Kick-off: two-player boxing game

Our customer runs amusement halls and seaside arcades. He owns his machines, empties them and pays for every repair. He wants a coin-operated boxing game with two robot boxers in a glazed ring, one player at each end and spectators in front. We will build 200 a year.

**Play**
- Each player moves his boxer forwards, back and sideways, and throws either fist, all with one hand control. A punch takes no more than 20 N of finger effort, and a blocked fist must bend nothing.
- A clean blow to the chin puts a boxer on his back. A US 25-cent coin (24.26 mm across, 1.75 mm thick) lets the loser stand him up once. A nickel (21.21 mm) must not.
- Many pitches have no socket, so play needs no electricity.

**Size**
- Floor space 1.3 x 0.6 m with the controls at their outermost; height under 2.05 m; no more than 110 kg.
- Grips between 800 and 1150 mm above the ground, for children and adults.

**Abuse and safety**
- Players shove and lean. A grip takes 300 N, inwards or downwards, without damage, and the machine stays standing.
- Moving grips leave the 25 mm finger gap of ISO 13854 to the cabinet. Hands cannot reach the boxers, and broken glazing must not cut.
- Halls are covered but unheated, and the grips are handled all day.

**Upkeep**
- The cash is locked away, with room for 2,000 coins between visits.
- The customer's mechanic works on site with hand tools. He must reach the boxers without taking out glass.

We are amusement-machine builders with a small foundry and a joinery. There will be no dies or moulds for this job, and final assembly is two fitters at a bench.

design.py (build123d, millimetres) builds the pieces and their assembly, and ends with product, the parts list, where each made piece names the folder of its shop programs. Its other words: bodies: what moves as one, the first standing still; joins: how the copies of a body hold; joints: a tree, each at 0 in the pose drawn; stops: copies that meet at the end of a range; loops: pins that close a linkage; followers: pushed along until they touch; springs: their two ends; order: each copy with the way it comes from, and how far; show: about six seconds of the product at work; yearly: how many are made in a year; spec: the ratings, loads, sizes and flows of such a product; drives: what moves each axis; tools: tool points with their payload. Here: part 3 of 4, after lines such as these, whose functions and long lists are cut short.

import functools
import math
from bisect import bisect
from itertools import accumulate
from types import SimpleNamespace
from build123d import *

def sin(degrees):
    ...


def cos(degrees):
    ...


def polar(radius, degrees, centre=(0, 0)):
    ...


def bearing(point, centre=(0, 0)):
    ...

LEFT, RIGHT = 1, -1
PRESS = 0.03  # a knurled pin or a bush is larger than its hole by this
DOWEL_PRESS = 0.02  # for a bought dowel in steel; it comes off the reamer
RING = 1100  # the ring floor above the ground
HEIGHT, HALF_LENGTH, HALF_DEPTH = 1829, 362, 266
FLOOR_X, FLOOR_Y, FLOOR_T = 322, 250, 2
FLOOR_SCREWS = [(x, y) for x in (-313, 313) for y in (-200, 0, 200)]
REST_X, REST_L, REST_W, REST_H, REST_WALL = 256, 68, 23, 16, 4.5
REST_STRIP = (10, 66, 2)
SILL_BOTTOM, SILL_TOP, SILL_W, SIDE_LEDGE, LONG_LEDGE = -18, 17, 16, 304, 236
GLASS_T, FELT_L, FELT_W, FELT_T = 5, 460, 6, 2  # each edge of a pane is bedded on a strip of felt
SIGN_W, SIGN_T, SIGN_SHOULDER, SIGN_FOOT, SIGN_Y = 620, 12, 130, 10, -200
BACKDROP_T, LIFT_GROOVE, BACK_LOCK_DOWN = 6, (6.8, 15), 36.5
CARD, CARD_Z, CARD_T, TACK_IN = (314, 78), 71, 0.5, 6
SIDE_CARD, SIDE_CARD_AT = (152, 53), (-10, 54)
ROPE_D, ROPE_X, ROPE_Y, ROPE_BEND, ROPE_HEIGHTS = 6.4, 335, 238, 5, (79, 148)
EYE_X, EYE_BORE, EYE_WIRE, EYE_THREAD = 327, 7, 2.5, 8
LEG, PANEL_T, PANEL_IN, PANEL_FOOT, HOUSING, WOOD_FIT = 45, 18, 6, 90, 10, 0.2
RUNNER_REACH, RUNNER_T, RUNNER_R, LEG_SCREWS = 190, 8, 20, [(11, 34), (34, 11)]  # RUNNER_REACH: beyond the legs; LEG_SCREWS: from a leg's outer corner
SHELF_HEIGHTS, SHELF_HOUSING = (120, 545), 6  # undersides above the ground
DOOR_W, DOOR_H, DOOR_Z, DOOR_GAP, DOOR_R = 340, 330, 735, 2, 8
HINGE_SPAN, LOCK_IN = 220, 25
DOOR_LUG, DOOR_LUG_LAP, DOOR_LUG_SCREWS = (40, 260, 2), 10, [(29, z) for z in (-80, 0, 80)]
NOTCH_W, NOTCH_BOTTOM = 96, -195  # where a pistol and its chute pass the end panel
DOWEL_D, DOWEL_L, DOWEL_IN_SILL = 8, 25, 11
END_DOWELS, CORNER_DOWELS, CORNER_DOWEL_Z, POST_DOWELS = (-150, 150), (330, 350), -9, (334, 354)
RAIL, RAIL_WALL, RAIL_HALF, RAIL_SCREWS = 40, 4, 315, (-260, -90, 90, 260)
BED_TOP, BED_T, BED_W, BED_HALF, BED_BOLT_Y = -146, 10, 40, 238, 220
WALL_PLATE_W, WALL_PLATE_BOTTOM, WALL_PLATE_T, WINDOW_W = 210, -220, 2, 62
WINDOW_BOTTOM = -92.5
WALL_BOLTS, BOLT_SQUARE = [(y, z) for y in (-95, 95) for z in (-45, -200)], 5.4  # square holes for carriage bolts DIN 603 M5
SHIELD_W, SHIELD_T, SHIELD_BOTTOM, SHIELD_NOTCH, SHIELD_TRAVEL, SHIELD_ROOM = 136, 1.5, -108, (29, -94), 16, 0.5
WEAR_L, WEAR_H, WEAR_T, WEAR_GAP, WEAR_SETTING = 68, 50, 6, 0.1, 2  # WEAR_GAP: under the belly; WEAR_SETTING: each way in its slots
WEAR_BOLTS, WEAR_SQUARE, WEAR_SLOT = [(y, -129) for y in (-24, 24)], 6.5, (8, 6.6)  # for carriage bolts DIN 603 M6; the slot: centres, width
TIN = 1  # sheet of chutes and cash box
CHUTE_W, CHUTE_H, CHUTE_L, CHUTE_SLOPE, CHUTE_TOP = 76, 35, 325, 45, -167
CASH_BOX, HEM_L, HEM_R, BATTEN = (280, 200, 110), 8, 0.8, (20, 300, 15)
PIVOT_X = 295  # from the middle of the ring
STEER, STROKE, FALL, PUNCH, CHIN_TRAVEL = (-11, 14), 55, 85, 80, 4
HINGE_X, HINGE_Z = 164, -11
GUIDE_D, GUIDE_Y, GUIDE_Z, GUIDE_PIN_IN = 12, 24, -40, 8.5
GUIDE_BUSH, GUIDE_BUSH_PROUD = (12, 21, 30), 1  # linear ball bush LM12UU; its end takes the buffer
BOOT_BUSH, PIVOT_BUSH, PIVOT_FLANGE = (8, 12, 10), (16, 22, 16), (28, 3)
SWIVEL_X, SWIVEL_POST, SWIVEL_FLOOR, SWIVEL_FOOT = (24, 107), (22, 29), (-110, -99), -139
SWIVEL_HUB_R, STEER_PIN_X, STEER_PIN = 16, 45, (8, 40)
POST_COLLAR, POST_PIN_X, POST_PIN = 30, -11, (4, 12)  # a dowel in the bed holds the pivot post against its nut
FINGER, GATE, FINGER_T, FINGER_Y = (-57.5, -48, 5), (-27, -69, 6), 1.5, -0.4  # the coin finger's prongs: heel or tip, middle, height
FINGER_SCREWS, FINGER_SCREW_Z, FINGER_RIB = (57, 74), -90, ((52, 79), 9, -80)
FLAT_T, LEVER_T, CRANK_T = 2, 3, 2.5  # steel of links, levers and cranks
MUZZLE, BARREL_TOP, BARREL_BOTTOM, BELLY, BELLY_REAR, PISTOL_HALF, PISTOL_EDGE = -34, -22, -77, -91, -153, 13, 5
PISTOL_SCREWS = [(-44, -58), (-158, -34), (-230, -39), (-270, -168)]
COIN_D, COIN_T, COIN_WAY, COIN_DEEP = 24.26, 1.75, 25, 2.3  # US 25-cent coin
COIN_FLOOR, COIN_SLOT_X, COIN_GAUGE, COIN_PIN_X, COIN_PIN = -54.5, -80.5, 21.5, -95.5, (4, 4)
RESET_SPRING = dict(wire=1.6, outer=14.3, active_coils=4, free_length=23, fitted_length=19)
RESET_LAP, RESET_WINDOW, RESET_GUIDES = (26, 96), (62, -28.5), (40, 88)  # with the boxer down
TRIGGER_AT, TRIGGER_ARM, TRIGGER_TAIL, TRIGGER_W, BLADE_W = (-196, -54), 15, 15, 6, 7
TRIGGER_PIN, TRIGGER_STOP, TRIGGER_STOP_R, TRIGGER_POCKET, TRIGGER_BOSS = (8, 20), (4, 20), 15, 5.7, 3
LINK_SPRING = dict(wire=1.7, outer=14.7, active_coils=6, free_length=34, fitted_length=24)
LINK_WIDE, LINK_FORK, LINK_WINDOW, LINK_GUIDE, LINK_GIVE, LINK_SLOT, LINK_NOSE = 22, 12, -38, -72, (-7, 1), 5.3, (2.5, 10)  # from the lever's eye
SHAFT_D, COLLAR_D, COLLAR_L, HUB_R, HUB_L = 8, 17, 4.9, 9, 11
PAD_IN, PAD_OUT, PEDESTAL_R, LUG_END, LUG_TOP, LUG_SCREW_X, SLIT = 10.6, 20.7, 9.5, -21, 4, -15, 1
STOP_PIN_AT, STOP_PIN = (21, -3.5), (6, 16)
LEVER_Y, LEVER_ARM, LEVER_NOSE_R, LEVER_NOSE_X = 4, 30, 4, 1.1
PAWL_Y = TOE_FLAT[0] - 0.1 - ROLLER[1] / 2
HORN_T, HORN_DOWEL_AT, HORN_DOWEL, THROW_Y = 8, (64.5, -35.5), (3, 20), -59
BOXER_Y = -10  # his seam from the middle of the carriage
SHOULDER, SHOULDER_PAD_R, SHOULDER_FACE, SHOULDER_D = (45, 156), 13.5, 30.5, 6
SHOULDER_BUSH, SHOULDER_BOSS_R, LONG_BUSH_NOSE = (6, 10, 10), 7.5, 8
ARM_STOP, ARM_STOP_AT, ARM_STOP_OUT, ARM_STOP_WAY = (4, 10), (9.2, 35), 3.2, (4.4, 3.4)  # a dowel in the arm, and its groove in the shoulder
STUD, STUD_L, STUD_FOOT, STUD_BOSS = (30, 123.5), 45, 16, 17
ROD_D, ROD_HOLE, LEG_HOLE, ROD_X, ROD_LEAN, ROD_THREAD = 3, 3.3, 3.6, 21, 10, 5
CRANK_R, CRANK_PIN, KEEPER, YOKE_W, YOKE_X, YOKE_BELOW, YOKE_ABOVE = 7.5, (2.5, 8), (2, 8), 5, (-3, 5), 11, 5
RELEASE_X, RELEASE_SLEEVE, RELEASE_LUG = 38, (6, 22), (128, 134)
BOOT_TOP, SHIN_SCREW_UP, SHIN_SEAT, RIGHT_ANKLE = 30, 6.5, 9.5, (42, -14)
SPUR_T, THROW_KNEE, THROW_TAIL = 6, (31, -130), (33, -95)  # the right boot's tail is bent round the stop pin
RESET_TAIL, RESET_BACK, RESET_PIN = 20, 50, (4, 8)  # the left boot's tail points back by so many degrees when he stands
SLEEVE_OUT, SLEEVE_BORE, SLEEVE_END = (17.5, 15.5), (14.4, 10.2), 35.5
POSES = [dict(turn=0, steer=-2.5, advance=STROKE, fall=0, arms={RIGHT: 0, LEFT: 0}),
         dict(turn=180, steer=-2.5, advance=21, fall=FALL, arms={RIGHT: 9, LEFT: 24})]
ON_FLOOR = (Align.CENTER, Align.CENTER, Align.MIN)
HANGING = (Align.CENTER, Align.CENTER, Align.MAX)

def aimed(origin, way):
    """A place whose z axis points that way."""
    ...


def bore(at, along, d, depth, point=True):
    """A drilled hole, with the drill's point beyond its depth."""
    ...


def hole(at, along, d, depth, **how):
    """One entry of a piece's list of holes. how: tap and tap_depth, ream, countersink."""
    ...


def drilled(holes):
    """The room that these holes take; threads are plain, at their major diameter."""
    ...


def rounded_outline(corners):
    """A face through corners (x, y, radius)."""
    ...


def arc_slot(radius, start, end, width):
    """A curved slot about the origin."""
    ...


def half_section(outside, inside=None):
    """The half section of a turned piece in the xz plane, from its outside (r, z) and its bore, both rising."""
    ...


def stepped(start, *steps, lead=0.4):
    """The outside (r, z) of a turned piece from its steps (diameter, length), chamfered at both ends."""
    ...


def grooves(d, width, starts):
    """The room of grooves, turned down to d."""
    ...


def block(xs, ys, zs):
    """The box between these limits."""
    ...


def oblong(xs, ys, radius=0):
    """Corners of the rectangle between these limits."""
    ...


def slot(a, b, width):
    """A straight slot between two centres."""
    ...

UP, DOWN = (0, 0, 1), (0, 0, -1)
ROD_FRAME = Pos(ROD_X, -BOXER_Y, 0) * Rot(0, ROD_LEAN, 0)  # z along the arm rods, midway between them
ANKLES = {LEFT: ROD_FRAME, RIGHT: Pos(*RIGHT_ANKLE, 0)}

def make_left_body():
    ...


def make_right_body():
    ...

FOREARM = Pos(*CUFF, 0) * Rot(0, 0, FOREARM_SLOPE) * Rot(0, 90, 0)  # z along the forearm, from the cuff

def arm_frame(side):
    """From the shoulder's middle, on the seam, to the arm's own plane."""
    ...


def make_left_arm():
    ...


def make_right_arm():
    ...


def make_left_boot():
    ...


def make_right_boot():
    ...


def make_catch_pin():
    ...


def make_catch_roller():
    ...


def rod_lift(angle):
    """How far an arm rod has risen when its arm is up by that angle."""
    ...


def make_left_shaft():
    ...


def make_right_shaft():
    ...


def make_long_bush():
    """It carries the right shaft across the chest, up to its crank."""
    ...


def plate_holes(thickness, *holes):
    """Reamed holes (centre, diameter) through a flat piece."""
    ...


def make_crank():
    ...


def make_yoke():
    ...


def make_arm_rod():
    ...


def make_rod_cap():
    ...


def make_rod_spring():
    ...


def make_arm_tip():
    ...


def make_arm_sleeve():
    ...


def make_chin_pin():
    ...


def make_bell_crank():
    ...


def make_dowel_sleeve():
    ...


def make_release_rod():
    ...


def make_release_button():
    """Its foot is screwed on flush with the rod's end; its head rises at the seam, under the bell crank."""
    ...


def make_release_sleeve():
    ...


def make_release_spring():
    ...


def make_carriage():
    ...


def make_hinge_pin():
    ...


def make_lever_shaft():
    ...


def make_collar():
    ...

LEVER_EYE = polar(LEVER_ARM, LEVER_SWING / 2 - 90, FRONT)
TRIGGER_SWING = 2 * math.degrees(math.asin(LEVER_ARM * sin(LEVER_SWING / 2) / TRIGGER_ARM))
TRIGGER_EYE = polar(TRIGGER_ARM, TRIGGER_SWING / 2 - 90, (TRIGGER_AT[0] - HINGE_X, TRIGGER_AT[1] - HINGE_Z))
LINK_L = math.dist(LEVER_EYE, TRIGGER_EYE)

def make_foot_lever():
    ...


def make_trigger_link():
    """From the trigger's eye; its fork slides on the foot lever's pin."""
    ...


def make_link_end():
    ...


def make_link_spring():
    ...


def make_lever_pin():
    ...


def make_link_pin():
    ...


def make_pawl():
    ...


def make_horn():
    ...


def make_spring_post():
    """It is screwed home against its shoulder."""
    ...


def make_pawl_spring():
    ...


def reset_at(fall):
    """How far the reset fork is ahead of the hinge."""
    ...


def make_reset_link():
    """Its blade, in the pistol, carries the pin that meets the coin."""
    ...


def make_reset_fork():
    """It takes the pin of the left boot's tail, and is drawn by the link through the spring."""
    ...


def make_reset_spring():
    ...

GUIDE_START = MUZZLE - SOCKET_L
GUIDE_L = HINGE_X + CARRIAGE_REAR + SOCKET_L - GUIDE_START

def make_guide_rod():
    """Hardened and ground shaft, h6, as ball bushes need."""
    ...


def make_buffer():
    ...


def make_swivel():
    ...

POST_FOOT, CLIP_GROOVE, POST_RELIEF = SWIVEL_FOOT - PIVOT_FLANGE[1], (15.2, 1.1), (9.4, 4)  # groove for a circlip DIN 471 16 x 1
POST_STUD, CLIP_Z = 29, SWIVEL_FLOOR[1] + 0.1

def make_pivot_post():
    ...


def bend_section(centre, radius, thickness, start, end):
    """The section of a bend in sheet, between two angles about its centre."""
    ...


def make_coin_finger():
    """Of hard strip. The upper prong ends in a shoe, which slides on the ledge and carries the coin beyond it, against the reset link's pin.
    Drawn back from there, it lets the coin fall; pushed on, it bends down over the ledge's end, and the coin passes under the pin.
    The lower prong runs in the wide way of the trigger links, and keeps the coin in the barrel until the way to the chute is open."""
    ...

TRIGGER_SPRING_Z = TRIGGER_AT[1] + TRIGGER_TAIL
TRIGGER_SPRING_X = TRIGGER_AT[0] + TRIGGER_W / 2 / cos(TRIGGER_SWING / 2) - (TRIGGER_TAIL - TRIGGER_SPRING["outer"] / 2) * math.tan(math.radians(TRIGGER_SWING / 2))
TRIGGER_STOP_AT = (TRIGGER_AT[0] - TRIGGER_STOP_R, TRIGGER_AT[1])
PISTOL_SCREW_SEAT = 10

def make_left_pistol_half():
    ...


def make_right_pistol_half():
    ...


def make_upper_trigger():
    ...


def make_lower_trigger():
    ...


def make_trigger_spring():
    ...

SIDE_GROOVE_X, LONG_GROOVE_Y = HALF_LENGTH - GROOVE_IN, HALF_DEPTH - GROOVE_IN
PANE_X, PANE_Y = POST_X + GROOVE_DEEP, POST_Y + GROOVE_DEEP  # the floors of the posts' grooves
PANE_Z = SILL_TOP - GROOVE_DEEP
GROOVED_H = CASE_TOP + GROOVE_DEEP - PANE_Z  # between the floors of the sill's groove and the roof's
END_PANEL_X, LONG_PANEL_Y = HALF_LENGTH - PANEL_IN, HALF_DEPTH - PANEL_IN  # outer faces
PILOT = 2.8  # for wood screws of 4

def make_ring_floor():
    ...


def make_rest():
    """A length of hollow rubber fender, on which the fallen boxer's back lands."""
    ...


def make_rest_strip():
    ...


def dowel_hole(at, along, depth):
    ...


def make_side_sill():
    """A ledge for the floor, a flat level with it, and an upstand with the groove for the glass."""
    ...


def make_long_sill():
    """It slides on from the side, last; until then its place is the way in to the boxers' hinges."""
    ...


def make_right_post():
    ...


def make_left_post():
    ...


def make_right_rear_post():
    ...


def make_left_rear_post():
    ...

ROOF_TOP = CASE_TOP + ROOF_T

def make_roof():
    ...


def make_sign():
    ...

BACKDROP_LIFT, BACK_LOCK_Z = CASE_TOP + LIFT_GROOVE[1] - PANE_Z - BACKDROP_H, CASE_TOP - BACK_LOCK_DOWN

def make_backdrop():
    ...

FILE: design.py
TACKS = [(a * (CARD[0] / 2 - TACK_IN), b * (CARD[1] / 2 - TACK_IN)) for a in (-1, 1) for b in (-1, 1)]


def make_card():
    with BuildPart() as card:
        Box(*CARD, CARD_T, align=ON_FLOOR)
        with Locations(*TACKS):
            Hole(0.8)
    return card.part


def make_side_card():
    with BuildPart() as card:
        Box(*SIDE_CARD, CARD_T, align=ON_FLOOR)
    return card.part


# ======================================================================== the cabinet: heights from the ground

LEG_TOP = RING + SILL_BOTTOM
LONG_HALF, END_HALF = (half - LEG + HOUSING - WOOD_FIT for half in (HALF_LENGTH, HALF_DEPTH))
RAIL_TOP = RING + BED_TOP - BED_T
RAIL_SCREW_Z = RAIL_TOP - 25
LOCK_X = DOOR_W / 2 - LOCK_IN
HINGE_LINE = -(DOOR_W - DOOR_GAP) / 2
HINGE_HEIGHTS = (DOOR_Z - HINGE_SPAN / 2, DOOR_Z + HINGE_SPAN / 2)
BUTT_L, BUTT_W, BUTT_T, BUTT_KNUCKLE, BUTT_PIN, BUTT_KNUCKLES, BUTT_HOLES = 40, 30, 1.1, 4.4, 2.2, 5, [(8.8, -13), (8.8, 13)]


def leg_groove():
    """Across the leg from its outer corner, and along it."""
    return slot((PANEL_IN + PANEL_T / 2, PANEL_FOOT), (PANEL_IN + PANEL_T / 2, LEG_TOP + 10), PANEL_T + WOOD_FIT)


LEG_HOLES = [hole((x, y, RUNNER_T), UP, PILOT, 44) for x, y in LEG_SCREWS]


def make_leg():
    """It stands on a runner."""
    with BuildPart() as leg:
        add(block((0, LEG), (0, LEG), (RUNNER_T, LEG_TOP)))
        add(drilled(LEG_HOLES), mode=Mode.SUBTRACT)
        for face, depth in ((Plane.YZ.offset(LEG), -HOUSING), (Plane.XZ.offset(-LEG), HOUSING)):
            with BuildSketch(face):
                add(leg_groove())
            extrude(amount=depth, mode=Mode.SUBTRACT)
    return leg.part


RUNNER_SCREWS = [(a * (HALF_LENGTH - x), y - HALF_DEPTH) for a in (-1, 1) for x, y in LEG_SCREWS]
RUNNER_HOLES = [hole((x, y, 0), UP, 4.5, RUNNER_T + 1, countersink=8) for x, y in RUNNER_SCREWS]


def make_runner():
    """Under the two front legs, and again under the two rear ones. It reaches out at both ends, so that a shove cannot tip the machine."""
    half = HALF_LENGTH + RUNNER_REACH
    with BuildPart() as runner:
        extrude(rounded_outline(oblong((-half, half), (-HALF_DEPTH, LEG - HALF_DEPTH), RUNNER_R)), RUNNER_T)
        chamfer(runner.edges().group_by(Axis.Z)[-1], 2)
        add(drilled(RUNNER_HOLES), mode=Mode.SUBTRACT)
    return runner.part


# The panels lie with their inner faces up, and y is the height.
END_PANEL_OUTLINE = [(-END_HALF, PANEL_FOOT, 0), (END_HALF, PANEL_FOOT, 0), (END_HALF, LEG_TOP, 0), (NOTCH_W / 2, LEG_TOP, 0), (NOTCH_W / 2, RING + NOTCH_BOTTOM, 7),
                     (-NOTCH_W / 2, RING + NOTCH_BOTTOM, 7), (-NOTCH_W / 2, LEG_TOP, 0), (-END_HALF, LEG_TOP, 0)]
SHIELD_RECESS = oblong((-SHIELD_W / 2 - SHIELD_TRAVEL, SHIELD_W / 2 + SHIELD_TRAVEL), (RING + SHIELD_BOTTOM, LEG_TOP + 12), 6.1)
DOOR_OPENING = oblong((-DOOR_W / 2, DOOR_W / 2), (DOOR_Z - DOOR_H / 2, DOOR_Z + DOOR_H / 2), DOOR_R)


def edge_dowels(places):
    return [dowel_hole((x, LEG_TOP, PANEL_T / 2), (0, -1, 0), DOWEL_L - DOWEL_IN_SILL) for x in places]


def hinge_pilots(leaf):
    """Seen from inside, the hinges are on the right; leaf is -1 on the panel and 1 on the door."""
    return [hole((-HINGE_LINE - leaf * x, z + y, 0), UP, 1.8, 13) for z in HINGE_HEIGHTS for x, y in BUTT_HOLES]


def lug_pilots(edge):
    return [hole((-edge - x, DOOR_Z + z, PANEL_T), DOWN, PILOT, 14.5) for x, z in DOOR_LUG_SCREWS]


DOOR_LUGS = (-DOOR_W / 2 - DOOR_LUG_LAP, DOOR_W / 2)  # the left edge of the one on the door, and of the one on the panel
END_PANEL_HOLES = edge_dowels(END_DOWELS) + [hole((y, RING + z, 0), UP, d, depth) for d, depth in ((7.5, 2), (5.5, PANEL_T)) for y, z in WALL_BOLTS]

BACK_PANEL_HOLES = [hole((x, RAIL_SCREW_Z, PANEL_T), DOWN, PILOT, 13) for x in RAIL_SCREWS]
FRONT_PANEL_HOLES = BACK_PANEL_HOLES + hinge_pilots(-1) + lug_pilots(DOOR_LUGS[1])


def make_end_panel():
    with BuildPart() as panel:
        extrude(rounded_outline(END_PANEL_OUTLINE), PANEL_T)
        extrude(rounded_outline(SHIELD_RECESS), SHIELD_T + SHIELD_ROOM, mode=Mode.SUBTRACT)
        add(drilled(END_PANEL_HOLES), mode=Mode.SUBTRACT)
    return panel.part


def shelf_housings():
    return [((-LONG_HALF - 10, LONG_HALF + 10), (z, z + PANEL_T + WOOD_FIT)) for z in SHELF_HEIGHTS]


def long_panel(holes, door):
    with BuildPart() as panel:
        add(block((-LONG_HALF, LONG_HALF), (PANEL_FOOT, LEG_TOP), (0, PANEL_T)))
        add([block(xs, ys, (PANEL_T - SHELF_HOUSING, PANEL_T)) for xs, ys in shelf_housings()], mode=Mode.SUBTRACT)
        if door:
            extrude(rounded_outline(DOOR_OPENING), PANEL_T, mode=Mode.SUBTRACT)
        add(drilled(holes), mode=Mode.SUBTRACT)
    return panel.part


def make_back_panel():
    return long_panel(BACK_PANEL_HOLES, door=False)


def make_front_panel():
    return long_panel(FRONT_PANEL_HOLES, door=True)


DOOR_OUTLINE = oblong((-DOOR_W / 2 + DOOR_GAP, DOOR_W / 2 - DOOR_GAP), (DOOR_Z - DOOR_H / 2 + DOOR_GAP, DOOR_Z + DOOR_H / 2 - DOOR_GAP), DOOR_R - DOOR_GAP)
DOOR_HOLES = hinge_pilots(1) + lug_pilots(DOOR_LUGS[0])
LOCK_D, LOCK_FLAT, LOCK_L, LOCK_DOOR, LOCK_RECESS = 19, 16, 20, 14, 32  # cam lock 19 x 20


def lock_hole(centre=(-LOCK_X, DOOR_Z), turn=0):
    """Round with two flats, for the lock's barrel."""
    with BuildSketch() as cut:
        with Locations(centre):
            Circle(LOCK_D / 2 + 0.6)
            Rectangle(2 * LOCK_D, LOCK_FLAT + 0.2, rotation=turn, mode=Mode.INTERSECT)
        fillet(cut.vertices(), 2.1)
    return cut.sketch


def make_door():
    with BuildPart() as door:
        extrude(rounded_outline(DOOR_OUTLINE), PANEL_T)
        extrude(lock_hole(), PANEL_T, mode=Mode.SUBTRACT)
        add(bore((-LOCK_X, DOOR_Z, LOCK_DOOR), UP, LOCK_RECESS, PANEL_T, point=False), mode=Mode.SUBTRACT)
        add(drilled(DOOR_HOLES), mode=Mode.SUBTRACT)
    return door.part


def make_door_lug():
    """On the door it reaches behind the panel, so that the door stays shut without its hinges. On the panel it is the lock's strike."""
    with BuildPart() as lug:
        with BuildSketch():
            RectangleRounded(*DOOR_LUG[:2], 3, align=(Align.MIN, Align.CENTER))
            with Locations(*DOOR_LUG_SCREWS):
                Circle(2.25, mode=Mode.SUBTRACT)
        extrude(amount=DOOR_LUG[2])
    return lug.part


def shelf_outline():
    x, y, nx, ny = END_PANEL_X - PANEL_T - 0.5, LONG_PANEL_Y - PANEL_T + SHELF_HOUSING - WOOD_FIT, HALF_LENGTH - LEG - 3, HALF_DEPTH - LEG - 3
    quarter = [(x, ny, 0), (nx, ny, 7), (nx, y, 0)]
    return rounded_outline([(a * px, b * py, r) for a, b in ((1, 1), (-1, 1), (-1, -1), (1, -1)) for px, py, r in quarter[:: a * b]])


def make_shelf():
    with BuildPart() as shelf:
        extrude(shelf_outline(), PANEL_T)
    return shelf.part


def make_batten():
    """Two carry the cash box, and one stops the door."""
    with BuildPart() as batten:
        Box(*BATTEN, align=ON_FLOOR)
    return batten.part


BED_BOLT_IN = LONG_PANEL_Y - PANEL_T - BED_BOLT_Y
RAIL_HOLES = [hole((x, BED_BOLT_IN, 0), UP, 6.6, RAIL_WALL + 1) for x in (-PIVOT_X, PIVOT_X)]
RAIL_HOLES += [hole((x, 0, RAIL_TOP - RAIL_SCREW_Z), (0, 1, 0), 4.5, RAIL_WALL + 1) for x in RAIL_SCREWS]


def make_bed_rail():
    with BuildPart() as rail:
        add(block((-RAIL_HALF, RAIL_HALF), (0, RAIL), (0, RAIL)))
        add(block((-RAIL_HALF, RAIL_HALF), (RAIL_WALL, RAIL), (RAIL_WALL, RAIL)), mode=Mode.SUBTRACT)
        add(drilled(RAIL_HOLES), mode=Mode.SUBTRACT)
    return rail.part


BED_HOLES = [hole((0, y, BED_T), DOWN, 6.6, BED_T + 1) for y in (-BED_BOLT_Y, BED_BOLT_Y)] + [hole((0, 0, BED_T), DOWN, 12.1, BED_T + 1)]
BED_HOLES += plate_holes(BED_T, ((POST_PIN_X, 0), POST_PIN[0] - DOWEL_PRESS))


def make_bed_bar():
    """It carries the pivot post; the ends of its curved slot end the steering."""
    half, nose, play = BED_W / 2, STEER_PIN_X + 17, math.degrees(0.15 / STEER_PIN_X)
    with BuildPart() as bar:
        with BuildSketch():
            add(rounded_outline([(-half, -BED_HALF, 3), (half, -BED_HALF, 3), (half, -70, 20), (nose, -28, 15), (nose, 28, 15), (half, 70, 20),
                                 (half, BED_HALF, 3), (-half, BED_HALF, 3)]))
            add(arc_slot(STEER_PIN_X, STEER[0] + play, STEER[1] - play, STEER_PIN[0] + 0.3), mode=Mode.SUBTRACT)
        extrude(amount=BED_T)
        add(drilled(BED_HOLES), mode=Mode.SUBTRACT)
    return bar.part


def make_wall_plate():
    a, b = WALL_PLATE_W / 2, WINDOW_W / 2
    with BuildPart() as plate:
        with BuildSketch():
            add(rounded_outline([(-a, WALL_PLATE_BOTTOM, 10), (a, WALL_PLATE_BOTTOM, 10), (a, SILL_BOTTOM, 2), (b, SILL_BOTTOM, 2), (b, WINDOW_BOTTOM, 4),
                                 (-b, WINDOW_BOTTOM, 4), (-b, SILL_BOTTOM, 2), (-a, SILL_BOTTOM, 2)]))
            with Locations(*WALL_BOLTS):
                Rectangle(BOLT_SQUARE, BOLT_SQUARE, mode=Mode.SUBTRACT)
            with Locations(*WEAR_BOLTS):
                Rectangle(WEAR_SQUARE, WEAR_SQUARE, mode=Mode.SUBTRACT)
        extrude(amount=WALL_PLATE_T)
    return plate.part


WEAR_TOP, WEAR_STEP, WEAR_REBATE = BELLY - WEAR_GAP, SHIELD_BOTTOM - WEAR_SETTING - 1, SHIELD_T + SHIELD_ROOM


def wear_slots():
    with BuildSketch() as slots:
        with Locations(*WEAR_BOLTS):
            SlotCenterToCenter(*WEAR_SLOT, rotation=90)
    return slots.sketch


def make_wear_strip():
    """Clamped inside the wall plate. Its greased top edge takes the pistol's belly, and the shield slides in its rebate."""
    with BuildPart() as strip:
        with BuildSketch():
            with Locations((0, WEAR_TOP)):
                Rectangle(WEAR_L, WEAR_H, align=(Align.CENTER, Align.MAX))
            add(wear_slots(), mode=Mode.SUBTRACT)
        extrude(amount=WEAR_T)
        add(block((-WEAR_L / 2, WEAR_L / 2), (WEAR_STEP, WEAR_TOP), (0, WEAR_REBATE)), mode=Mode.SUBTRACT)
    return strip.part


def make_shield():
    """It slides behind the wall plate as the pistol steers, and keeps fingers out of the window."""
    a, b, top, floor = SHIELD_W / 2, SHIELD_NOTCH[0] / 2, SILL_BOTTOM - SHIELD_ROOM, SHIELD_NOTCH[1]
    with BuildPart() as shield:
        extrude(rounded_outline([(-a, SHIELD_BOTTOM, 7), (a, SHIELD_BOTTOM, 7), (a, top, 2), (b, top, 2), (b, floor, 4),
                                 (-b, floor, 4), (-b, top, 2), (-a, top, 2)]), SHIELD_T)
    return shield.part


CHUTE_SETBACK = math.tan(math.radians(CHUTE_SLOPE))  # of the sides' ends, for each millimetre of height


def chute_side():
    """Corners of a side, along the chute and up from its underside. The upper end is cut to lie on the wall plate."""
    return [(-2 * TIN * CHUTE_SETBACK, 2 * TIN, 0), (CHUTE_L, 2 * TIN, 0), (CHUTE_L, CHUTE_H, 8), (-CHUTE_H * CHUTE_SETBACK, CHUTE_H, 0)]


def make_coin_chute():
    flat = CHUTE_W / 2 - 2 * TIN
    with BuildPart() as chute:
        add(block((0, CHUTE_L), (-flat, flat), (0, TIN)))
        for side in (1, -1):
            with BuildSketch(Plane.YZ):
                add(bend_section((side * flat, 2 * TIN), TIN, TIN, -90, side * 90 - 90))
            extrude(amount=CHUTE_L)
            with BuildSketch(Plane.XZ.offset(-side * CHUTE_W / 2)):
                add(rounded_outline(chute_side()))
            extrude(amount=side * TIN)
    return chute.part


def make_cash_box():
    """A tray of four folded and hemmed sides; its corners are left open by less than a coin's thickness."""
    with BuildPart() as box:
        x, y = (size / 2 - 2 * TIN for size in CASH_BOX[:2])
        rim = CASH_BOX[2] - TIN - HEM_R
        add(block((-x, x), (-y, y), (0, TIN)))
        for turn, out, half in ((0, y, x), (90, x, y), (180, y, x), (270, x, y)):
            with BuildSketch(Plane.YZ.rotated((0, 0, turn))):
                add(bend_section((out, 2 * TIN), TIN, TIN, -90, 0))
                with Locations((out + TIN, 2 * TIN)):
                    Rectangle(TIN, rim - 2 * TIN, align=Align.MIN)
                add(bend_section((out + 2 * TIN + HEM_R, rim), HEM_R, TIN, 0, 180))
                with Locations((out + 2 * TIN + 2 * HEM_R, rim - HEM_L)):
                    Rectangle(TIN, HEM_L, align=Align.MIN)
            extrude(amount=half, both=True)
    return box.part


# ======================================================================== bought pieces

# name: what is bought, diameter, length, head diameter, head height, kind of head
SCREWS = {
    "Neck screw": ("slotted cheese head screw ISO 1207 M4 x 20", 4, 20, 7, 2.6, "cheese"),
    "Hip screw": ("slotted round head screw DIN 86 M4 x 35", 4, 35, 7.5, 2.8, "round"),
    "Elbow stop": ("slotted round head screw DIN 86 M4 x 45", 4, STUD_L, 7.5, 2.8, "round"),
    "Shin screw": ("slotted round head screw DIN 86 M3 x 6", 3, 6, 5.6, 2.2, "round"),
    "Clamp screw": ("slotted round head screw DIN 86 M4 x 14", 4, 14, 7.5, 2.8, "round"),
    "Rest screw": ("slotted round head screw DIN 86 M4 x 14", 4, 14, 7.5, 2.8, "round"),
    "Socket screw": ("slotted round head screw DIN 86 M4 x 6", 4, 6, 7.5, 2.8, "round"),
    "Pedestal screw": ("slotted round head screw DIN 86 M4 x 6", 4, 6, 7.5, 2.8, "round"),
    "Hinge screw": ("slotted large pan head screw DIN 921 M5 x 8", 5, 8, 11, 2.7, "cheese"),
    "Finger screw": ("ISO4762 M5x12", 5, 12, 8.5, 5, "socket"),
    "Pistol screw": ("slotted cheese head screw ISO 1207 M4 x 20", 4, 20, 7, 2.6, "cheese"),
    "Floor screw": ("slotted round head wood screw DIN 96 4 x 12", 4, 12, 8, 2.8, "wood"),
    "Lug screw": ("slotted round head wood screw DIN 96 4 x 16", 4, 16, 8, 2.8, "wood"),
    "Rail screw": ("slotted round head wood screw DIN 96 4 x 16", 4, 16, 8, 2.8, "wood"),
    "Roof screw": ("WOOD 4x50", 4, 50, 8, 2, "sunk"),
    "Runner screw": ("WOOD 4x50", 4, 50, 8, 2, "sunk"),
    "Leaf screw": ("WOOD 2.5x12", 2.5, 12, 5, 1.25, "sunk"),
}
# name: diameter, length (dowel pins ISO 2338; the steering pin is hardened, ISO 8734, and the coin pin is a bearing roller, DIN 5402)
PINS = {"Crank pin": CRANK_PIN, "Arm stop": ARM_STOP, "Tail pin": RESET_PIN, "Stop pin": STOP_PIN, "Post pin": POST_PIN,
        "Keeper": KEEPER, "Horn pin": HORN_DOWEL, "Coin pin": COIN_PIN, "Steering pin": STEER_PIN, "Trigger pin": TRIGGER_PIN,
        "Trigger stop": TRIGGER_STOP}
SPRING_PINS = {"Arm pin": (2, 16), "Rod pin": (3, 20)}
NUTS = {4: (7, 3.2, 5), 5: (8, 4.7, 6.2), 6: (10, 5.2, 7), 12: (18, 10.8, 14.4)}  # ISO 10511, with a nylon insert: across flats, hexagon, height
WASHERS = {5: (5.3, 10, 1), 6: (6.4, 12, 1.6), 12: (13, 24, 2.5)}  # ISO 7089
BED_BOLT = (6, 22, 10, 4)  # ISO 4017: thread, length, across flats, head
WALL_BOLT = (5, 30, 16, 13, 3, 3.5)  # DIN 603: thread and square, length, threaded length, head, its height, depth of the square
WEAR_BOLT = (6, 20, 15, 16, 3.5, 4)  # DIN 603, likewise


def make_screw(name):
    _, d, length, head, high, kind = SCREWS[name]
    point = 1.2 * d if kind in ("wood", "sunk") else 0.12 * d
    with BuildPart() as screw:
        with BuildSketch(Plane.XZ):
            with BuildLine():
                shank = [(0, -length), (0.15 if point > d else d / 2 - point, -length), (d / 2, point - length)]
                if kind == "sunk":
                    Polyline(*shank, (d / 2, -high), (head / 2, 0), (0, 0), close=True)
                elif kind in ("cheese", "socket"):
                    Polyline(*shank, (d / 2, 0), (head / 2, 0), (head / 2, high - 0.5), (head / 2 - 0.5, high), (0, high), close=True)
                else:
                    Polyline((0, high), *shank, (d / 2, 0), (head / 2, 0), (head / 2, 0.5))
                    TangentArc((0, high), (head / 2, 0.5), tangent=(1, 0))
            make_face()
        revolve(axis=Axis.Z)
        with BuildSketch(Plane.XY.offset(0 if kind == "sunk" else high)):
            RegularPolygon(0.4 * d, 6, major_radius=False) if kind == "socket" else Rectangle(d / 4, head)
        extrude(amount=-high / 2, mode=Mode.SUBTRACT)
    return screw.part


def make_pin(name):
    d, length = PINS[name]
    with BuildPart() as pin:
        revolve(half_section(stepped(0, (d, length), lead=0.1 * d)), Axis.Z)
    return pin.part


def make_spring_pin(name):
    d, length = SPRING_PINS[name]
    with BuildPart() as pin:
        revolve(half_section(stepped(-length / 2, (d, length), lead=0.2)), Axis.Z)
        Hole(0.3 * d)
        Box(0.12 * d, d, length, align=(Align.CENTER, Align.MAX, Align.CENTER), mode=Mode.SUBTRACT)
    return pin.part


def make_nut(d):
    flats, high, overall = NUTS[d]
    with BuildPart() as nut:
        with BuildSketch():
            RegularPolygon(flats / 2, 6, major_radius=False)
            Circle(d / 2, mode=Mode.SUBTRACT)
        extrude(amount=high)
        revolve(half_section(stepped(0, (1.16 * flats, high), lead=0.08 * flats)), Axis.Z, mode=Mode.INTERSECT)
        revolve(half_section([(0.47 * flats, high), (0.47 * flats, (high + overall) / 2), (0.4 * flats, overall)], [(d / 2, high), (d / 2, overall)]), Axis.Z)
    return nut.part


def make_washer(d):
    inside, outside, thick = WASHERS[d]
    with BuildPart() as washer:
        Cylinder(outside / 2, thick, align=ON_FLOOR)
        Hole(inside / 2)
    return washer.part


def make_bed_bolt():
    d, length, flats, head = BED_BOLT
    with BuildPart() as bolt:
        with BuildSketch():
            RegularPolygon(flats / 2, 6, major_radius=False)
        extrude(amount=head)
        Cylinder(d / 2, length, align=HANGING)
    return bolt.part


def make_carriage_bolt(size):
    d, length, _, head, high, square = size
    with BuildPart() as bolt:
        with BuildSketch(Plane.XZ):
            with BuildLine():
                Polyline((0, high), (0, -length), (d / 2 - 0.5, -length), (d / 2, 0.5 - length), (d / 2, 0), (head / 2, 0))
                TangentArc((0, high), (head / 2, 0), tangent=(1, 0))
            make_face()
        revolve(axis=Axis.Z)
        Box(d + 0.1, d + 0.1, square, align=HANGING)
    return bolt.part


def make_guide_bush():
    """A closed linear ball bush, with its two ring grooves and its end seals."""
    inside, outside, length = GUIDE_BUSH
    with BuildPart() as bush:
        revolve(half_section(stepped(0, (outside, length))), Axis.Z)
        add(grooves(outside - 1, 1.3, (3.5, length - 4.8)), mode=Mode.SUBTRACT)
        with Locations((0, 0, 0), (0, 0, length - 0.6)):
            Cylinder(8.7, 0.6, align=ON_FLOOR, mode=Mode.SUBTRACT)
        Hole(inside / 2 + 0.02)
    return bush.part


def make_bush(size, flange=None):
    inside, outside, length = size
    with BuildPart() as bush:
        Cylinder((outside + PRESS) / 2, length, align=ON_FLOOR)  # sold oversize, r6
        if flange:
            Cylinder(flange[0] / 2, flange[1], align=ON_FLOOR)
        Hole(inside / 2)
        rims = bush.edges().filter_by(GeomType.CIRCLE).group_by(Axis.Z)
        chamfer(rims[0] + rims[-1], 0.4)
    return bush.part


def make_circlip():
    inner, lug, band, gap, wide = CLIP_GROOVE[0] / 2, 3.7, 2.2, 3.3, 3.4
    with BuildPart() as ring:
        with BuildSketch():
            with Locations((0, 0.2 * band)):
                Circle(inner + 0.8 * band)
            with Locations((0, -0.6 * inner)):
                Rectangle(gap + 2 * wide, inner + lug, align=(Align.CENTER, Align.MAX))
            Circle(inner + lug, mode=Mode.INTERSECT)
            Circle(inner, mode=Mode.SUBTRACT)
            Rectangle(gap, inner + 2 * lug, align=(Align.CENTER, Align.MAX), mode=Mode.SUBTRACT)
            with Locations(*[(side * (gap + wide) / 2, -inner - 1.4) for side in (1, -1)]):
                Circle(0.85, mode=Mode.SUBTRACT)
        extrude(amount=1)
    return ring.part


def make_split_pin():
    """Its eye is bent flat on the sleeve, and its legs are opened on the far side."""
    wire, grip = 0.7, SLEEVE_OUT[1] + 0.2
    with BuildPart() as pin:
        with Locations((0, 0, 0.5)):
            Cylinder(wire, grip + 1, align=HANGING)
        with Locations((0, 1.6, 0.55)):
            Torus(1.7, 0.45)
        with Locations((0, 0, -grip)):
            Box(1.2, 6, 0.6, align=HANGING)
    return pin.part


def make_coin():
    with BuildPart() as coin:
        Cylinder(COIN_D / 2, COIN_T)
    return coin.part


def make_wood_dowel():
    with BuildPart() as dowel:
        revolve(half_section(stepped(0, (DOWEL_D, DOWEL_L), lead=1)), Axis.Z)
    return dowel.part


def make_pane(half):
    with BuildPart() as pane:
        Box(2 * (half - FELT_T), GROOVED_H - 2 * FELT_T, GLASS_T, align=(Align.CENTER, Align.MIN, Align.CENTER))
    return pane.part


def make_felt():
    with BuildPart() as strip:
        Box(FELT_L, FELT_W, FELT_T, align=ON_FLOOR)
    return strip.part


def make_tack():
    with BuildPart() as tack:
        with BuildSketch(Plane.XZ):
            with BuildLine():
                Polyline((0, 1.3), (0, -5), (0.1, -5), (0.7, -3), (0.7, 0), (2.3, 0))
                TangentArc((0, 1.3), (2.3, 0), tangent=(1, 0))
            make_face()
        revolve(axis=Axis.Z)
    return tack.part


def make_screw_eye():
    ring, middle = (EYE_BORE + EYE_WIRE) / 2, FLOOR_Y - ROPE_Y
    with BuildPart() as eye:
        revolve(half_section([(0.15, -EYE_THREAD), (EYE_WIRE / 2, 3 - EYE_THREAD), (EYE_WIRE / 2, middle - ring - 0.6), (0.8, middle - ring)]), Axis.Z)
        with Locations(Location((0, 0, middle), (0, 90, 0))):
            Torus(ring, EYE_WIRE / 2)
    return eye.part


def make_rope():
    """One tier: it runs through an eye at each post, and is knotted beside it."""
    with BuildPart() as rope:
        with BuildSketch(Plane.XY.offset(0), mode=Mode.PRIVATE) as ring:
            RectangleRounded(2 * ROPE_X, 2 * ROPE_Y, ROPE_BEND)
        path = ring.wire()
        with BuildSketch(Plane(path @ 0, z_dir=path % 0)):
            Circle(ROPE_D / 2)
        sweep(path=path)
        for a in (-1, 1):
            for b in (-1, 1):
                for back, lean in ((3.5, 40), (9, -15)):
                    with Locations(aimed((a * (ROPE_X + 0.5), b * (ROPE_Y - back), 0), (a * sin(lean) * -0.6, b * cos(lean), sin(lean) * 0.6))):
                        Torus(ROPE_D * 0.68, ROPE_D * 0.42)
    return rope.part


def hinge_leaf(side, knuckles):
    pitch, wide = BUTT_L / BUTT_KNUCKLES, (BUTT_W - BUTT_KNUCKLE) / 2 - 0.2
    with BuildPart() as leaf:
        with Locations((side * (BUTT_W - wide) / 2, 0, 0)):
            Box(wide, BUTT_L, BUTT_T, align=ON_FLOOR)
        for k in knuckles:
            y, length = (k + 0.5) * pitch - BUTT_L / 2, pitch - 0.15 * (0 < k < BUTT_KNUCKLES - 1)
            with Locations((side * (BUTT_KNUCKLE / 4 + 0.1), y, 0)):
                Box(BUTT_KNUCKLE / 2 + 0.2, length, BUTT_T, align=ON_FLOOR)
            with Locations(Location((0, y, BUTT_KNUCKLE / 2), (90, 0, 0))):
                Cylinder(BUTT_KNUCKLE / 2, length)
        with Locations(*[(side * x, y, BUTT_T) for x, y in BUTT_HOLES]):
            CounterSinkHole(1.65, 2.5, counter_sink_angle=90)
        with Locations(Location((0, 0, BUTT_KNUCKLE / 2), (90, 0, 0))):
            Cylinder(BUTT_PIN / 2 + 0.03 * (side > 0), BUTT_L, mode=Mode.SUBTRACT if side > 0 else Mode.ADD)
    return leaf.part


def make_fixed_leaf():
    return hinge_leaf(-1, range(0, BUTT_KNUCKLES, 2))


def make_moving_leaf():
    return hinge_leaf(1, range(1, BUTT_KNUCKLES, 2))


LOCK_PLUG, LOCK_HEAD, LOCK_CAM = 13, (23, 2.5), (35, 16, 2)


def make_lock_barrel():
    with BuildPart() as barrel:
        Cylinder(LOCK_D / 2, LOCK_L, align=HANGING)
        Box(LOCK_D, LOCK_FLAT, 2 * LOCK_L, mode=Mode.INTERSECT)
        Cylinder(LOCK_HEAD[0] / 2, LOCK_HEAD[1], align=ON_FLOOR)
        chamfer(barrel.edges().group_by(Axis.Z)[-1], 1)
        Hole(LOCK_PLUG / 2 + 0.05)
    return barrel.part


def make_lock_plug():
    root = -LOCK_L - 0.2
    with BuildPart() as plug:
        with Locations((0, 0, LOCK_HEAD[1])):
            Cylinder(LOCK_PLUG / 2, LOCK_HEAD[1] - root, align=HANGING)
            Box(2.3, 7.8, 16.5, align=HANGING, mode=Mode.SUBTRACT)  # keyway
    return plug.part


def make_lock_cam():
    """With the head of the screw that holds it on the plug."""
    root = Plane.XY.offset(-LOCK_L - 0.2)
    with BuildPart() as cam:
        with BuildSketch(root):
            Circle(LOCK_CAM[1] / 2)
            Rectangle(*LOCK_CAM[:2], align=(Align.MIN, Align.CENTER))
        extrude(amount=-LOCK_CAM[2])
        with BuildSketch(root):
            RegularPolygon(4, 6, major_radius=False)
        extrude(amount=-5.5)
    return cam.part


def make_lock_nut():
    with BuildPart() as nut:
        with BuildSketch(Plane.XY.offset(-LOCK_DOOR)):
            RegularPolygon(11, 6, major_radius=False)
            Circle(LOCK_D / 2, mode=Mode.SUBTRACT)
        extrude(amount=-3)
    return nut.part


# ======================================================================== where everything stands

ARMS = (RIGHT, LEFT)
SHIELD_X, UPSIDE_DOWN = PIVOT_X - END_PANEL_X + SHIELD_ROOM / 2, Rot(180, 0, 0)
IN_RING = Pos(0, 0, RING)
HALF_TURNS = [Rot(0, 0, turn) * IN_RING for turn in (0, 180)]


def flat(y):
    """For a flat piece that is drawn in the side view: its near face is at y less its thickness."""
    return Pos(0, y, 0) * Rot(90, 0, 0)


def across(centre, y, toward=1):
    """For a round piece whose axis runs through that point (x, z) of the side view, starting at y."""
    return Pos(centre[0], y, centre[1]) * Rot(-90 * toward, 0, 0)


def lengthways(x, y, z):
    return Pos(x, y, z) * Rot(0, 90, 0)


def from_to(ends, y):
    """For a spring between two points of the side view."""
    return Pos(ends[0][0], y, ends[0][1]) * Rot(0, 90 - bearing(ends[1], ends[0]), 0)


def player(turn, steer, advance, fall, arms):
    """The frames of one player's side, from the steering axis out to the fists."""
    p = SimpleNamespace(steer=steer, advance=advance, fall=fall, arms=arms, lift={s: rod_lift(arms[s]) for s in ARMS})
    p.bed = Rot(0, 0, turn) * Pos(-PIVOT_X, 0, RING)
    p.swivel = p.bed * Rot(0, 0, steer)
    p.pistol = p.swivel * Pos(advance, 0, 0)
    p.carriage = p.pistol * Pos(HINGE_X, 0, HINGE_Z)
    p.hinge = p.carriage * Rot(0, -fall, 0)
    p.boxer = p.hinge * Pos(0, BOXER_Y, 0)
    p.ankle = {s: p.boxer * ANKLES[s] for s in ARMS}
    p.shoulder = {s: p.boxer * Pos(SHOULDER[0], 0, SHOULDER[1]) * Rot(0, -arms[s], 0) for s in ARMS}
    p.crank = {s: p.shoulder[s] * Rot(0, ROD_LEAN + PUNCH / 2, 0) for s in ARMS}
    p.forearm = {s: p.shoulder[s] * arm_frame(s) * FOREARM * Rot(0, 0, 90 * s) for s in ARMS}
    p.rod = {s: p.boxer * ROD_FRAME * Pos(0, s * LEVER_Y, p.lift[s]) for s in ARMS}
    p.release = p.boxer * Pos(RELEASE_X, RIGHT_ANKLE[1], 0)
    p.trigger = p.pistol * Pos(TRIGGER_AT[0], 0, TRIGGER_AT[1]) * Rot(0, -TRIGGER_SWING / 2, 0)
    p.link = p.carriage * Pos(TRIGGER_EYE[0], 0, TRIGGER_EYE[1]) * Rot(0, -bearing(LEVER_EYE, TRIGGER_EYE), 0)
    p.link_end = p.link * Pos(LINK_L, 0, 0)
    p.reset = p.pistol * Pos(reset_at(fall) - reset_at(FALL), 0, 0)
    p.aside = (SHIELD_X + SHIELD_T / 2) * math.tan(math.radians(steer))
    p.shield = p.bed * Plane((SHIELD_X, p.aside, 0), x_dir=(0, 1, 0), z_dir=(1, 0, 0)).location
    return p


PLAYERS = [player(**pose) for pose in POSES]
STANDING, FALLEN = PLAYERS
EACH_ARM = [(p, s) for p in PLAYERS for s in ARMS]
RESET_TAIL_END, THROW_TAIL_END = polar(RESET_TAIL, -90 - RESET_BACK), polar(*THROW_TAIL)
RESET_SPRING_X = RESET_WINDOW[0] - RESET_SPRING["fitted_length"] / 2
GUIDE_ENDS = (GUIDE_START + GUIDE_PIN_IN, GUIDE_START + GUIDE_L - GUIDE_PIN_IN)
LINK_SPRING_X = LINK_WINDOW - LINK_SPRING["fitted_length"] / 2
COLLAR_Y = PAD_IN - 0.1 - COLLAR_L / 2
PAWL_FACE, BOOT_BUSH_Y = PAWL_Y - LEVER_T / 2, (-PAD_OUT - 0.3 - (HUB_L + BOOT_BUSH[2]) / 2, -BOOT_BUSH[2] / 2)


def wall(turn, out):
    """For a panel whose outer face is that far from the middle; turn 0 is the front."""
    return Rot(0, 0, turn) * Plane((0, -out, 0), x_dir=(-1, 0, 0), z_dir=(0, 1, 0)).location


FRONT_WALL, BACK_WALL = wall(0, LONG_PANEL_Y), wall(180, LONG_PANEL_Y)
END_WALLS = [wall(-90, END_PANEL_X), wall(90, END_PANEL_X)]
LEG_PLACES = [Pos(a * HALF_LENGTH, b * HALF_DEPTH, 0) * Rot(0, 0, 90 * k) for k, (a, b) in enumerate(((-1, -1), (1, -1), (1, 1), (-1, 1)))]
RAILS = [Rot(0, 0, turn) * Pos(0, PANEL_T - LONG_PANEL_Y, RAIL_TOP) * Rot(0, 180, 0) for turn in (0, 180)]
BUTTS = [Pos(HINGE_LINE, -LONG_PANEL_Y, z) * Rot(90, 0, 0) for z in HINGE_HEIGHTS]
LOCKS = [Pos(LOCK_X, -LONG_PANEL_Y, DOOR_Z) * Rot(90, 0, 0), IN_RING * Plane((0, LONG_GROOVE_Y + BACKDROP_T / 2, BACK_LOCK_Z), x_dir=UP, z_dir=(0, 1, 0)).location]
LUGS = [across((x, DOOR_Z), PANEL_T - LONG_PANEL_Y) for x in DOOR_LUGS]
BOLTED = [place * Pos(y, RING + z, 0) for place in END_WALLS for y, z in WALL_BOLTS]
WEAR_BOLTED = [place * Pos(y, RING + z, 0) for place in END_WALLS for y, z in WEAR_BOLTS]
SHELF_TOP = SHELF_HEIGHTS[1] + PANEL_T
BATTENS = [Pos(-100, 0, SHELF_TOP), Pos(100, 0, SHELF_TOP), Pos(0, PANEL_T - LONG_PANEL_Y + BATTEN[0] / 2, SHELF_TOP) * Rot(0, 0, 90)]
CARD_PLACE = IN_RING * Pos(0, LONG_GROOVE_Y - BACKDROP_T / 2, CARD_Z) * Rot(90, 0, 0)
FRONT_GROOVE = IN_RING * Pos(0, -LONG_GROOVE_Y, PANE_Z)
SIDE_GROOVES = [place * Pos(SIDE_GROOVE_X, 0, PANE_Z) * Rot(0, 0, -90) for place in HALF_TURNS]
GLAZED = [(FRONT_GROOVE, PANE_X), *[(groove, PANE_Y) for groove in SIDE_GROOVES]]
FELTS = [*[groove * Pos(0, 0, z) for z in (0, GROOVED_H - FELT_T) for groove, half in GLAZED],
         *[groove * Pos(end * half, 0, GROOVED_H / 2) * Rot(0, -90 * end, 0) for groove, half in GLAZED for end in (-1, 1)]]
RESTS = [place * Pos(-REST_X, 0, 0) for place in HALF_TURNS]
CORNERS = [(1, 1), (-1, -1), (-1, 1), (1, -1)]  # of the two right posts, then of the two left ones; the rear one first

if __name__ == "__main__":
    screw = {name: make_screw(name) for name in SCREWS}
    pin = {name: make_pin(name) for name in PINS}
    left_body, right_body, left_arm, right_arm = make_left_body(), make_right_body(), make_left_arm(), make_right_arm()
    left_boot, right_boot, left_shaft, right_shaft = make_left_boot(), make_right_boot(), make_left_shaft(), make_right_shaft()
    arm_tip, arm_sleeve, split_pin, arm_pin, rod_pin = make_arm_tip(), make_arm_sleeve(), make_split_pin(), make_spring_pin("Arm pin"), make_spring_pin("Rod pin")
    crank, yoke, arm_rod, rod_cap, rod_spring = make_crank(), make_yoke(), make_arm_rod(), make_rod_cap(), make_rod_spring()
    chin_pin, bell_crank, dowel_sleeve, release_rod = make_chin_pin(), make_bell_crank(), make_dowel_sleeve(), make_release_rod()

    release_button, release_sleeve, release_spring = make_release_button(), make_release_sleeve(), make_release_spring()
    catch_pin, catch_roller, long_bush, shoulder_bush = make_catch_pin(), make_catch_roller(), make_long_bush(), make_bush(SHOULDER_BUSH)
    reset_fork, reset_spring, door_lug, wall_bolt = make_reset_fork(), make_reset_spring(), make_door_lug(), make_carriage_bolt(WALL_BOLT)
    wear_strip, wear_bolt = make_wear_strip(), make_carriage_bolt(WEAR_BOLT)
    lock_barrel, lock_plug, lock_cam, lock_nut = make_lock_barrel(), make_lock_plug(), make_lock_cam(), make_lock_nut()
    carriage, hinge_pin, lever_shaft, collar, foot_lever = make_carriage(), make_hinge_pin(), make_lever_shaft(), make_collar(), make_foot_lever()
    trigger_link, link_pin, pawl, horn, spring_post = make_trigger_link(), make_link_pin(), make_pawl(), make_horn(), make_spring_post()
    pawl_spring, reset_link, guide_rod, buffer, swivel = make_pawl_spring(), make_reset_link(), make_guide_rod(), make_buffer(), make_swivel()
    pivot_post, coin_finger, left_half, right_half = make_pivot_post(), make_coin_finger(), make_left_pistol_half(), make_right_pistol_half()
    link_end, link_spring, lever_pin, shield = make_link_end(), make_link_spring(), make_lever_pin(), make_shield()
    upper_trigger, lower_trigger, trigger_spring = make_upper_trigger(), make_lower_trigger(), make_trigger_spring()
    boot_bush, guide_bush, pivot_bush, flanged_bush = make_bush(BOOT_BUSH), make_guide_bush(), make_bush(PIVOT_BUSH), make_bush(PIVOT_BUSH, PIVOT_FLANGE)
    nut, washer, circlip, bed_bolt = {d: make_nut(d) for d in NUTS}, {d: make_washer(d) for d in WASHERS}, make_circlip(), make_bed_bolt()
    leg, end_panel, shelf, batten, bed_rail, bed_bar = make_leg(), make_end_panel(), make_shelf(), make_batten(), make_bed_rail(), make_bed_bar()
    wall_plate, coin_chute, fixed_leaf, moving_leaf = make_wall_plate(), make_coin_chute(), make_fixed_leaf(), make_moving_leaf()
    side_sill, long_sill, wood_dowel, runner = make_side_sill(), make_long_sill(), make_wood_dowel(), make_runner()
    rest, rest_strip, side_pane, side_card = make_rest(), make_rest_strip(), make_pane(PANE_Y), make_side_card()
    tack, screw_eye, rope, felt = make_tack(), make_screw_eye(), make_rope(), make_felt()
    assembly = Compound(children=[
        *[place * leg for place in LEG_PLACES],  # Leg
        *[Rot(0, 0, turn) * runner for turn in (0, 180)],  # Runner
        *[Rot(0, 0, turn) * Pos(x, y, 0) * UPSIDE_DOWN * screw["Runner screw"] for turn in (0, 180) for x, y in RUNNER_SCREWS],  # Runner screw
        FRONT_WALL * make_front_panel(),  # Front panel-1
        BACK_WALL * make_back_panel(),  # Back panel-1
        *[place * end_panel for place in END_WALLS],  # End panel
        *[Pos(0, 0, z) * shelf for z in SHELF_HEIGHTS],  # Shelf
        *[place * batten for place in BATTENS],  # Batten
        Pos(0, 0, SHELF_TOP + BATTEN[2]) * make_cash_box(),  # Cash box-1
        Pos(0, 0, SHELF_TOP + BATTEN[2] + TIN + COIN_T / 2) * make_coin(),  # Coin-1
        FRONT_WALL * make_door(),  # Door-1
        *[place * fixed_leaf for place in BUTTS],  # Fixed leaf
        *[place * moving_leaf for place in BUTTS],  # Moving leaf
        *[place * Pos(s * x, y, BUTT_T) * screw["Leaf screw"] for s in (-1, 1) for place in BUTTS for x, y in BUTT_HOLES],  # Leaf screw
        *[place * door_lug for place in LUGS],  # Door lug
        *[place * Pos(x, z, DOOR_LUG[2]) * screw["Lug screw"] for place in LUGS for x, z in DOOR_LUG_SCREWS],  # Lug screw
        *[place * lock_barrel for place in LOCKS],  # Lock barrel
        *[place * lock_plug for place in LOCKS],  # Lock plug
        *[place * lock_cam for place in LOCKS],  # Lock cam
        *[place * Pos(0, 0, LOCK_DOOR - thick) * lock_nut for place, thick in zip(LOCKS, (LOCK_DOOR, BACKDROP_T))],  # Lock nut
        *[place * bed_rail for place in RAILS],  # Bed rail
        *[place * across((x, RAIL_TOP - RAIL_SCREW_Z), RAIL_WALL) * screw["Rail screw"] for place in RAILS for x in RAIL_SCREWS],  # Rail screw
        *[p.bed * Pos(0, 0, BED_TOP - BED_T) * bed_bar for p in PLAYERS],  # Bed bar
        *[p.bed * Pos(POST_PIN_X, 0, POST_FOOT - 0.7 - POST_PIN[1]) * pin["Post pin"] for p in PLAYERS],  # Post pin
        *[p.bed * Pos(0, s * BED_BOLT_Y, BED_TOP) * bed_bolt for p in PLAYERS for s in ARMS],  # Bed bolt
        *[p.bed * Pos(0, s * BED_BOLT_Y, BED_TOP - BED_T - RAIL_WALL) * UPSIDE_DOWN * nut[6] for p in PLAYERS for s in ARMS],  # Bed nut
        *[place * Pos(0, RING, -WALL_PLATE_T) * wall_plate for place in END_WALLS],  # Wall plate
        *[place * Pos(0, 0, -WALL_PLATE_T) * UPSIDE_DOWN * wall_bolt for place in BOLTED],  # Wall bolt
        *[place * Pos(0, 0, PANEL_T) * washer[5] for place in BOLTED],  # Wall washer
        *[place * Pos(0, 0, PANEL_T + WASHERS[5][2]) * nut[5] for place in BOLTED],  # Wall nut
        *[place * Pos(0, RING, 0) * wear_strip for place in END_WALLS],  # Wear strip
        *[place * Pos(0, 0, -WALL_PLATE_T) * UPSIDE_DOWN * wear_bolt for place in WEAR_BOLTED],  # Strip bolt
        *[place * Pos(0, 0, WEAR_T) * washer[6] for place in WEAR_BOLTED],  # Strip washer
        *[place * Pos(0, 0, WEAR_T + WASHERS[6][2]) * nut[6] for place in WEAR_BOLTED],  # Strip nut
        *[p.shield * shield for p in PLAYERS],  # Shield
        *[place * Pos(-END_PANEL_X, 0, CHUTE_TOP) * Rot(0, CHUTE_SLOPE, 0) * coin_chute for place in HALF_TURNS],  # Coin chute
        *[place * Pos(END_PANEL_X - PANEL_T / 2, y, SILL_BOTTOM + DOWEL_IN_SILL - DOWEL_L) * wood_dowel for place in HALF_TURNS for y in END_DOWELS],  # Sill dowel
        *[IN_RING * across((a * x, CORNER_DOWEL_Z), b * (FLOOR_Y + DOWEL_IN_SILL), -b) * wood_dowel for a, b in CORNERS for x in CORNER_DOWELS],  # Corner dowel
        *[place * side_sill for place in HALF_TURNS],  # Side sill
        *[place * long_sill for place in HALF_TURNS],  # Long sill
        IN_RING * Pos(0, 0, -FLOOR_T) * make_ring_floor(),  # Ring floor-1
        *[IN_RING * Pos(x, y, 0) * screw["Floor screw"] for x, y in FLOOR_SCREWS],  # Floor screw
        *[place * rest for place in RESTS],  # Rest
        *[place * Pos(0, 0, REST_WALL) * rest_strip for place in RESTS],  # Rest strip
        *[place * Pos(0, 0, REST_WALL + REST_STRIP[2]) * screw["Rest screw"] for place in RESTS],  # Rest screw
        *[place * Pos(0, 0, -FLOOR_T) * UPSIDE_DOWN * nut[4] for place in RESTS],  # Rest nut
        *[IN_RING * Pos(a * x, b * LONG_GROOVE_Y, SILL_TOP - DOWEL_IN_SILL) * wood_dowel for a, b in CORNERS for x in POST_DOWELS],  # Post dowel
        HALF_TURNS[0] * make_right_rear_post(),  # Right rear post-1
        HALF_TURNS[1] * make_right_post(),  # Right post-1
        HALF_TURNS[0] * make_left_rear_post(),  # Left rear post-1
        HALF_TURNS[1] * make_left_post(),  # Left post-1
        *[IN_RING * across((a * EYE_X, z), b * FLOOR_Y, -b) * screw_eye for z in ROPE_HEIGHTS for a, b in CORNERS],  # Screw eye
        *[IN_RING * Pos(0, 0, z) * rope for z in ROPE_HEIGHTS],  # Rope
        IN_RING * Pos(0, LONG_GROOVE_Y, PANE_Z) * Rot(90, 0, 0) * make_backdrop(),  # Backdrop-1
        CARD_PLACE * make_card(),  # Card-1
        *[CARD_PLACE * Pos(x, y, CARD_T) * tack for x, y in TACKS],  # Tack
        *[place * felt for place in FELTS],  # Felt
        FRONT_GROOVE * Pos(0, 0, FELT_T) * Rot(90, 0, 0) * make_pane(PANE_X),  # Front pane-1
        *[place * Pos(0, 0, FELT_T) * Rot(90, 0, 0) * side_pane for place in SIDE_GROOVES],  # Side pane
        *[place * Pos(SIDE_GROOVE_X - GLASS_T / 2, *SIDE_CARD_AT) * Rot(0, 0, -90) * Rot(90, 0, 0) * side_card for place in HALF_TURNS],  # Side card
        IN_RING * make_roof(),  # Roof-1
        *[IN_RING * Pos(a * SIDE_GROOVE_X, b * LONG_GROOVE_Y, ROOF_TOP) * screw["Roof screw"] for a, b in CORNERS],  # Roof screw
        IN_RING * Pos(0, SIGN_Y + SIGN_T / 2, ROOF_TOP - SIGN_FOOT) * Rot(90, 0, 0) * make_sign(),  # Sign-1

        *[p.bed * pivot_post for p in PLAYERS],  # Pivot post
        *[p.bed * Pos(0, 0, BED_TOP - BED_T - WASHERS[12][2]) * washer[12] for p in PLAYERS],  # Pivot washer
        *[p.bed * Pos(0, 0, BED_TOP - BED_T - WASHERS[12][2]) * UPSIDE_DOWN * nut[12] for p in PLAYERS],  # Pivot nut
        *[p.bed * Pos(0, 0, CLIP_Z + 0.05) * circlip for p in PLAYERS],  # Circlip
        *[p.swivel * swivel for p in PLAYERS],  # Swivel
        *[p.swivel * Pos(0, 0, POST_FOOT) * flanged_bush for p in PLAYERS],  # Flanged bush
        *[p.swivel * Pos(0, 0, SWIVEL_FLOOR[1] - PIVOT_BUSH[2]) * pivot_bush for p in PLAYERS],  # Pivot bush
        *[p.swivel * lengthways(x, s * GUIDE_Y, GUIDE_Z) * guide_bush for p in PLAYERS for x in (SWIVEL_X[0], SWIVEL_X[1] - GUIDE_BUSH[2]) for s in ARMS],  # Guide bush
        *[p.swivel * Pos(STEER_PIN_X, 0, SWIVEL_FOOT - 16) * pin["Steering pin"] for p in PLAYERS],  # Steering pin
        *[p.swivel * flat(FINGER_Y) * coin_finger for p in PLAYERS],  # Coin finger
        *[p.swivel * across((x, FINGER_SCREW_Z), FINGER_Y - FINGER_T, -1) * washer[5] for p in PLAYERS for x in FINGER_SCREWS],  # Finger washer
        *[p.swivel * across((x, FINGER_SCREW_Z), FINGER_Y - FINGER_T - WASHERS[5][2], -1) * screw["Finger screw"] for p in PLAYERS for x in FINGER_SCREWS],  # Finger screw

        *[p.pistol * left_half for p in PLAYERS],  # Left pistol half
        *[p.pistol * right_half for p in PLAYERS],  # Right pistol half
        *[p.pistol * across(centre, -PISTOL_SCREW_SEAT, -1) * screw["Pistol screw"] for p in PLAYERS for centre in PISTOL_SCREWS],  # Pistol screw
        *[p.pistol * across(TRIGGER_AT, -TRIGGER_PIN[1] / 2) * pin["Trigger pin"] for p in PLAYERS],  # Trigger pin
        *[p.pistol * across(TRIGGER_STOP_AT, -TRIGGER_STOP[1] / 2) * pin["Trigger stop"] for p in PLAYERS],  # Trigger stop
        *[p.pistol * across(TRIGGER_AT, 0) * collar for p in PLAYERS],  # Trigger collar
        *[p.trigger * flat(LEVER_Y + LEVER_T / 2) * upper_trigger for p in PLAYERS],  # Upper trigger
        *[p.trigger * flat(-LEVER_Y + LEVER_T / 2) * lower_trigger for p in PLAYERS],  # Lower trigger
        *[p.pistol * lengthways(TRIGGER_SPRING_X, s * LEVER_Y, TRIGGER_SPRING_Z) * trigger_spring for p, s in EACH_ARM],  # Trigger spring
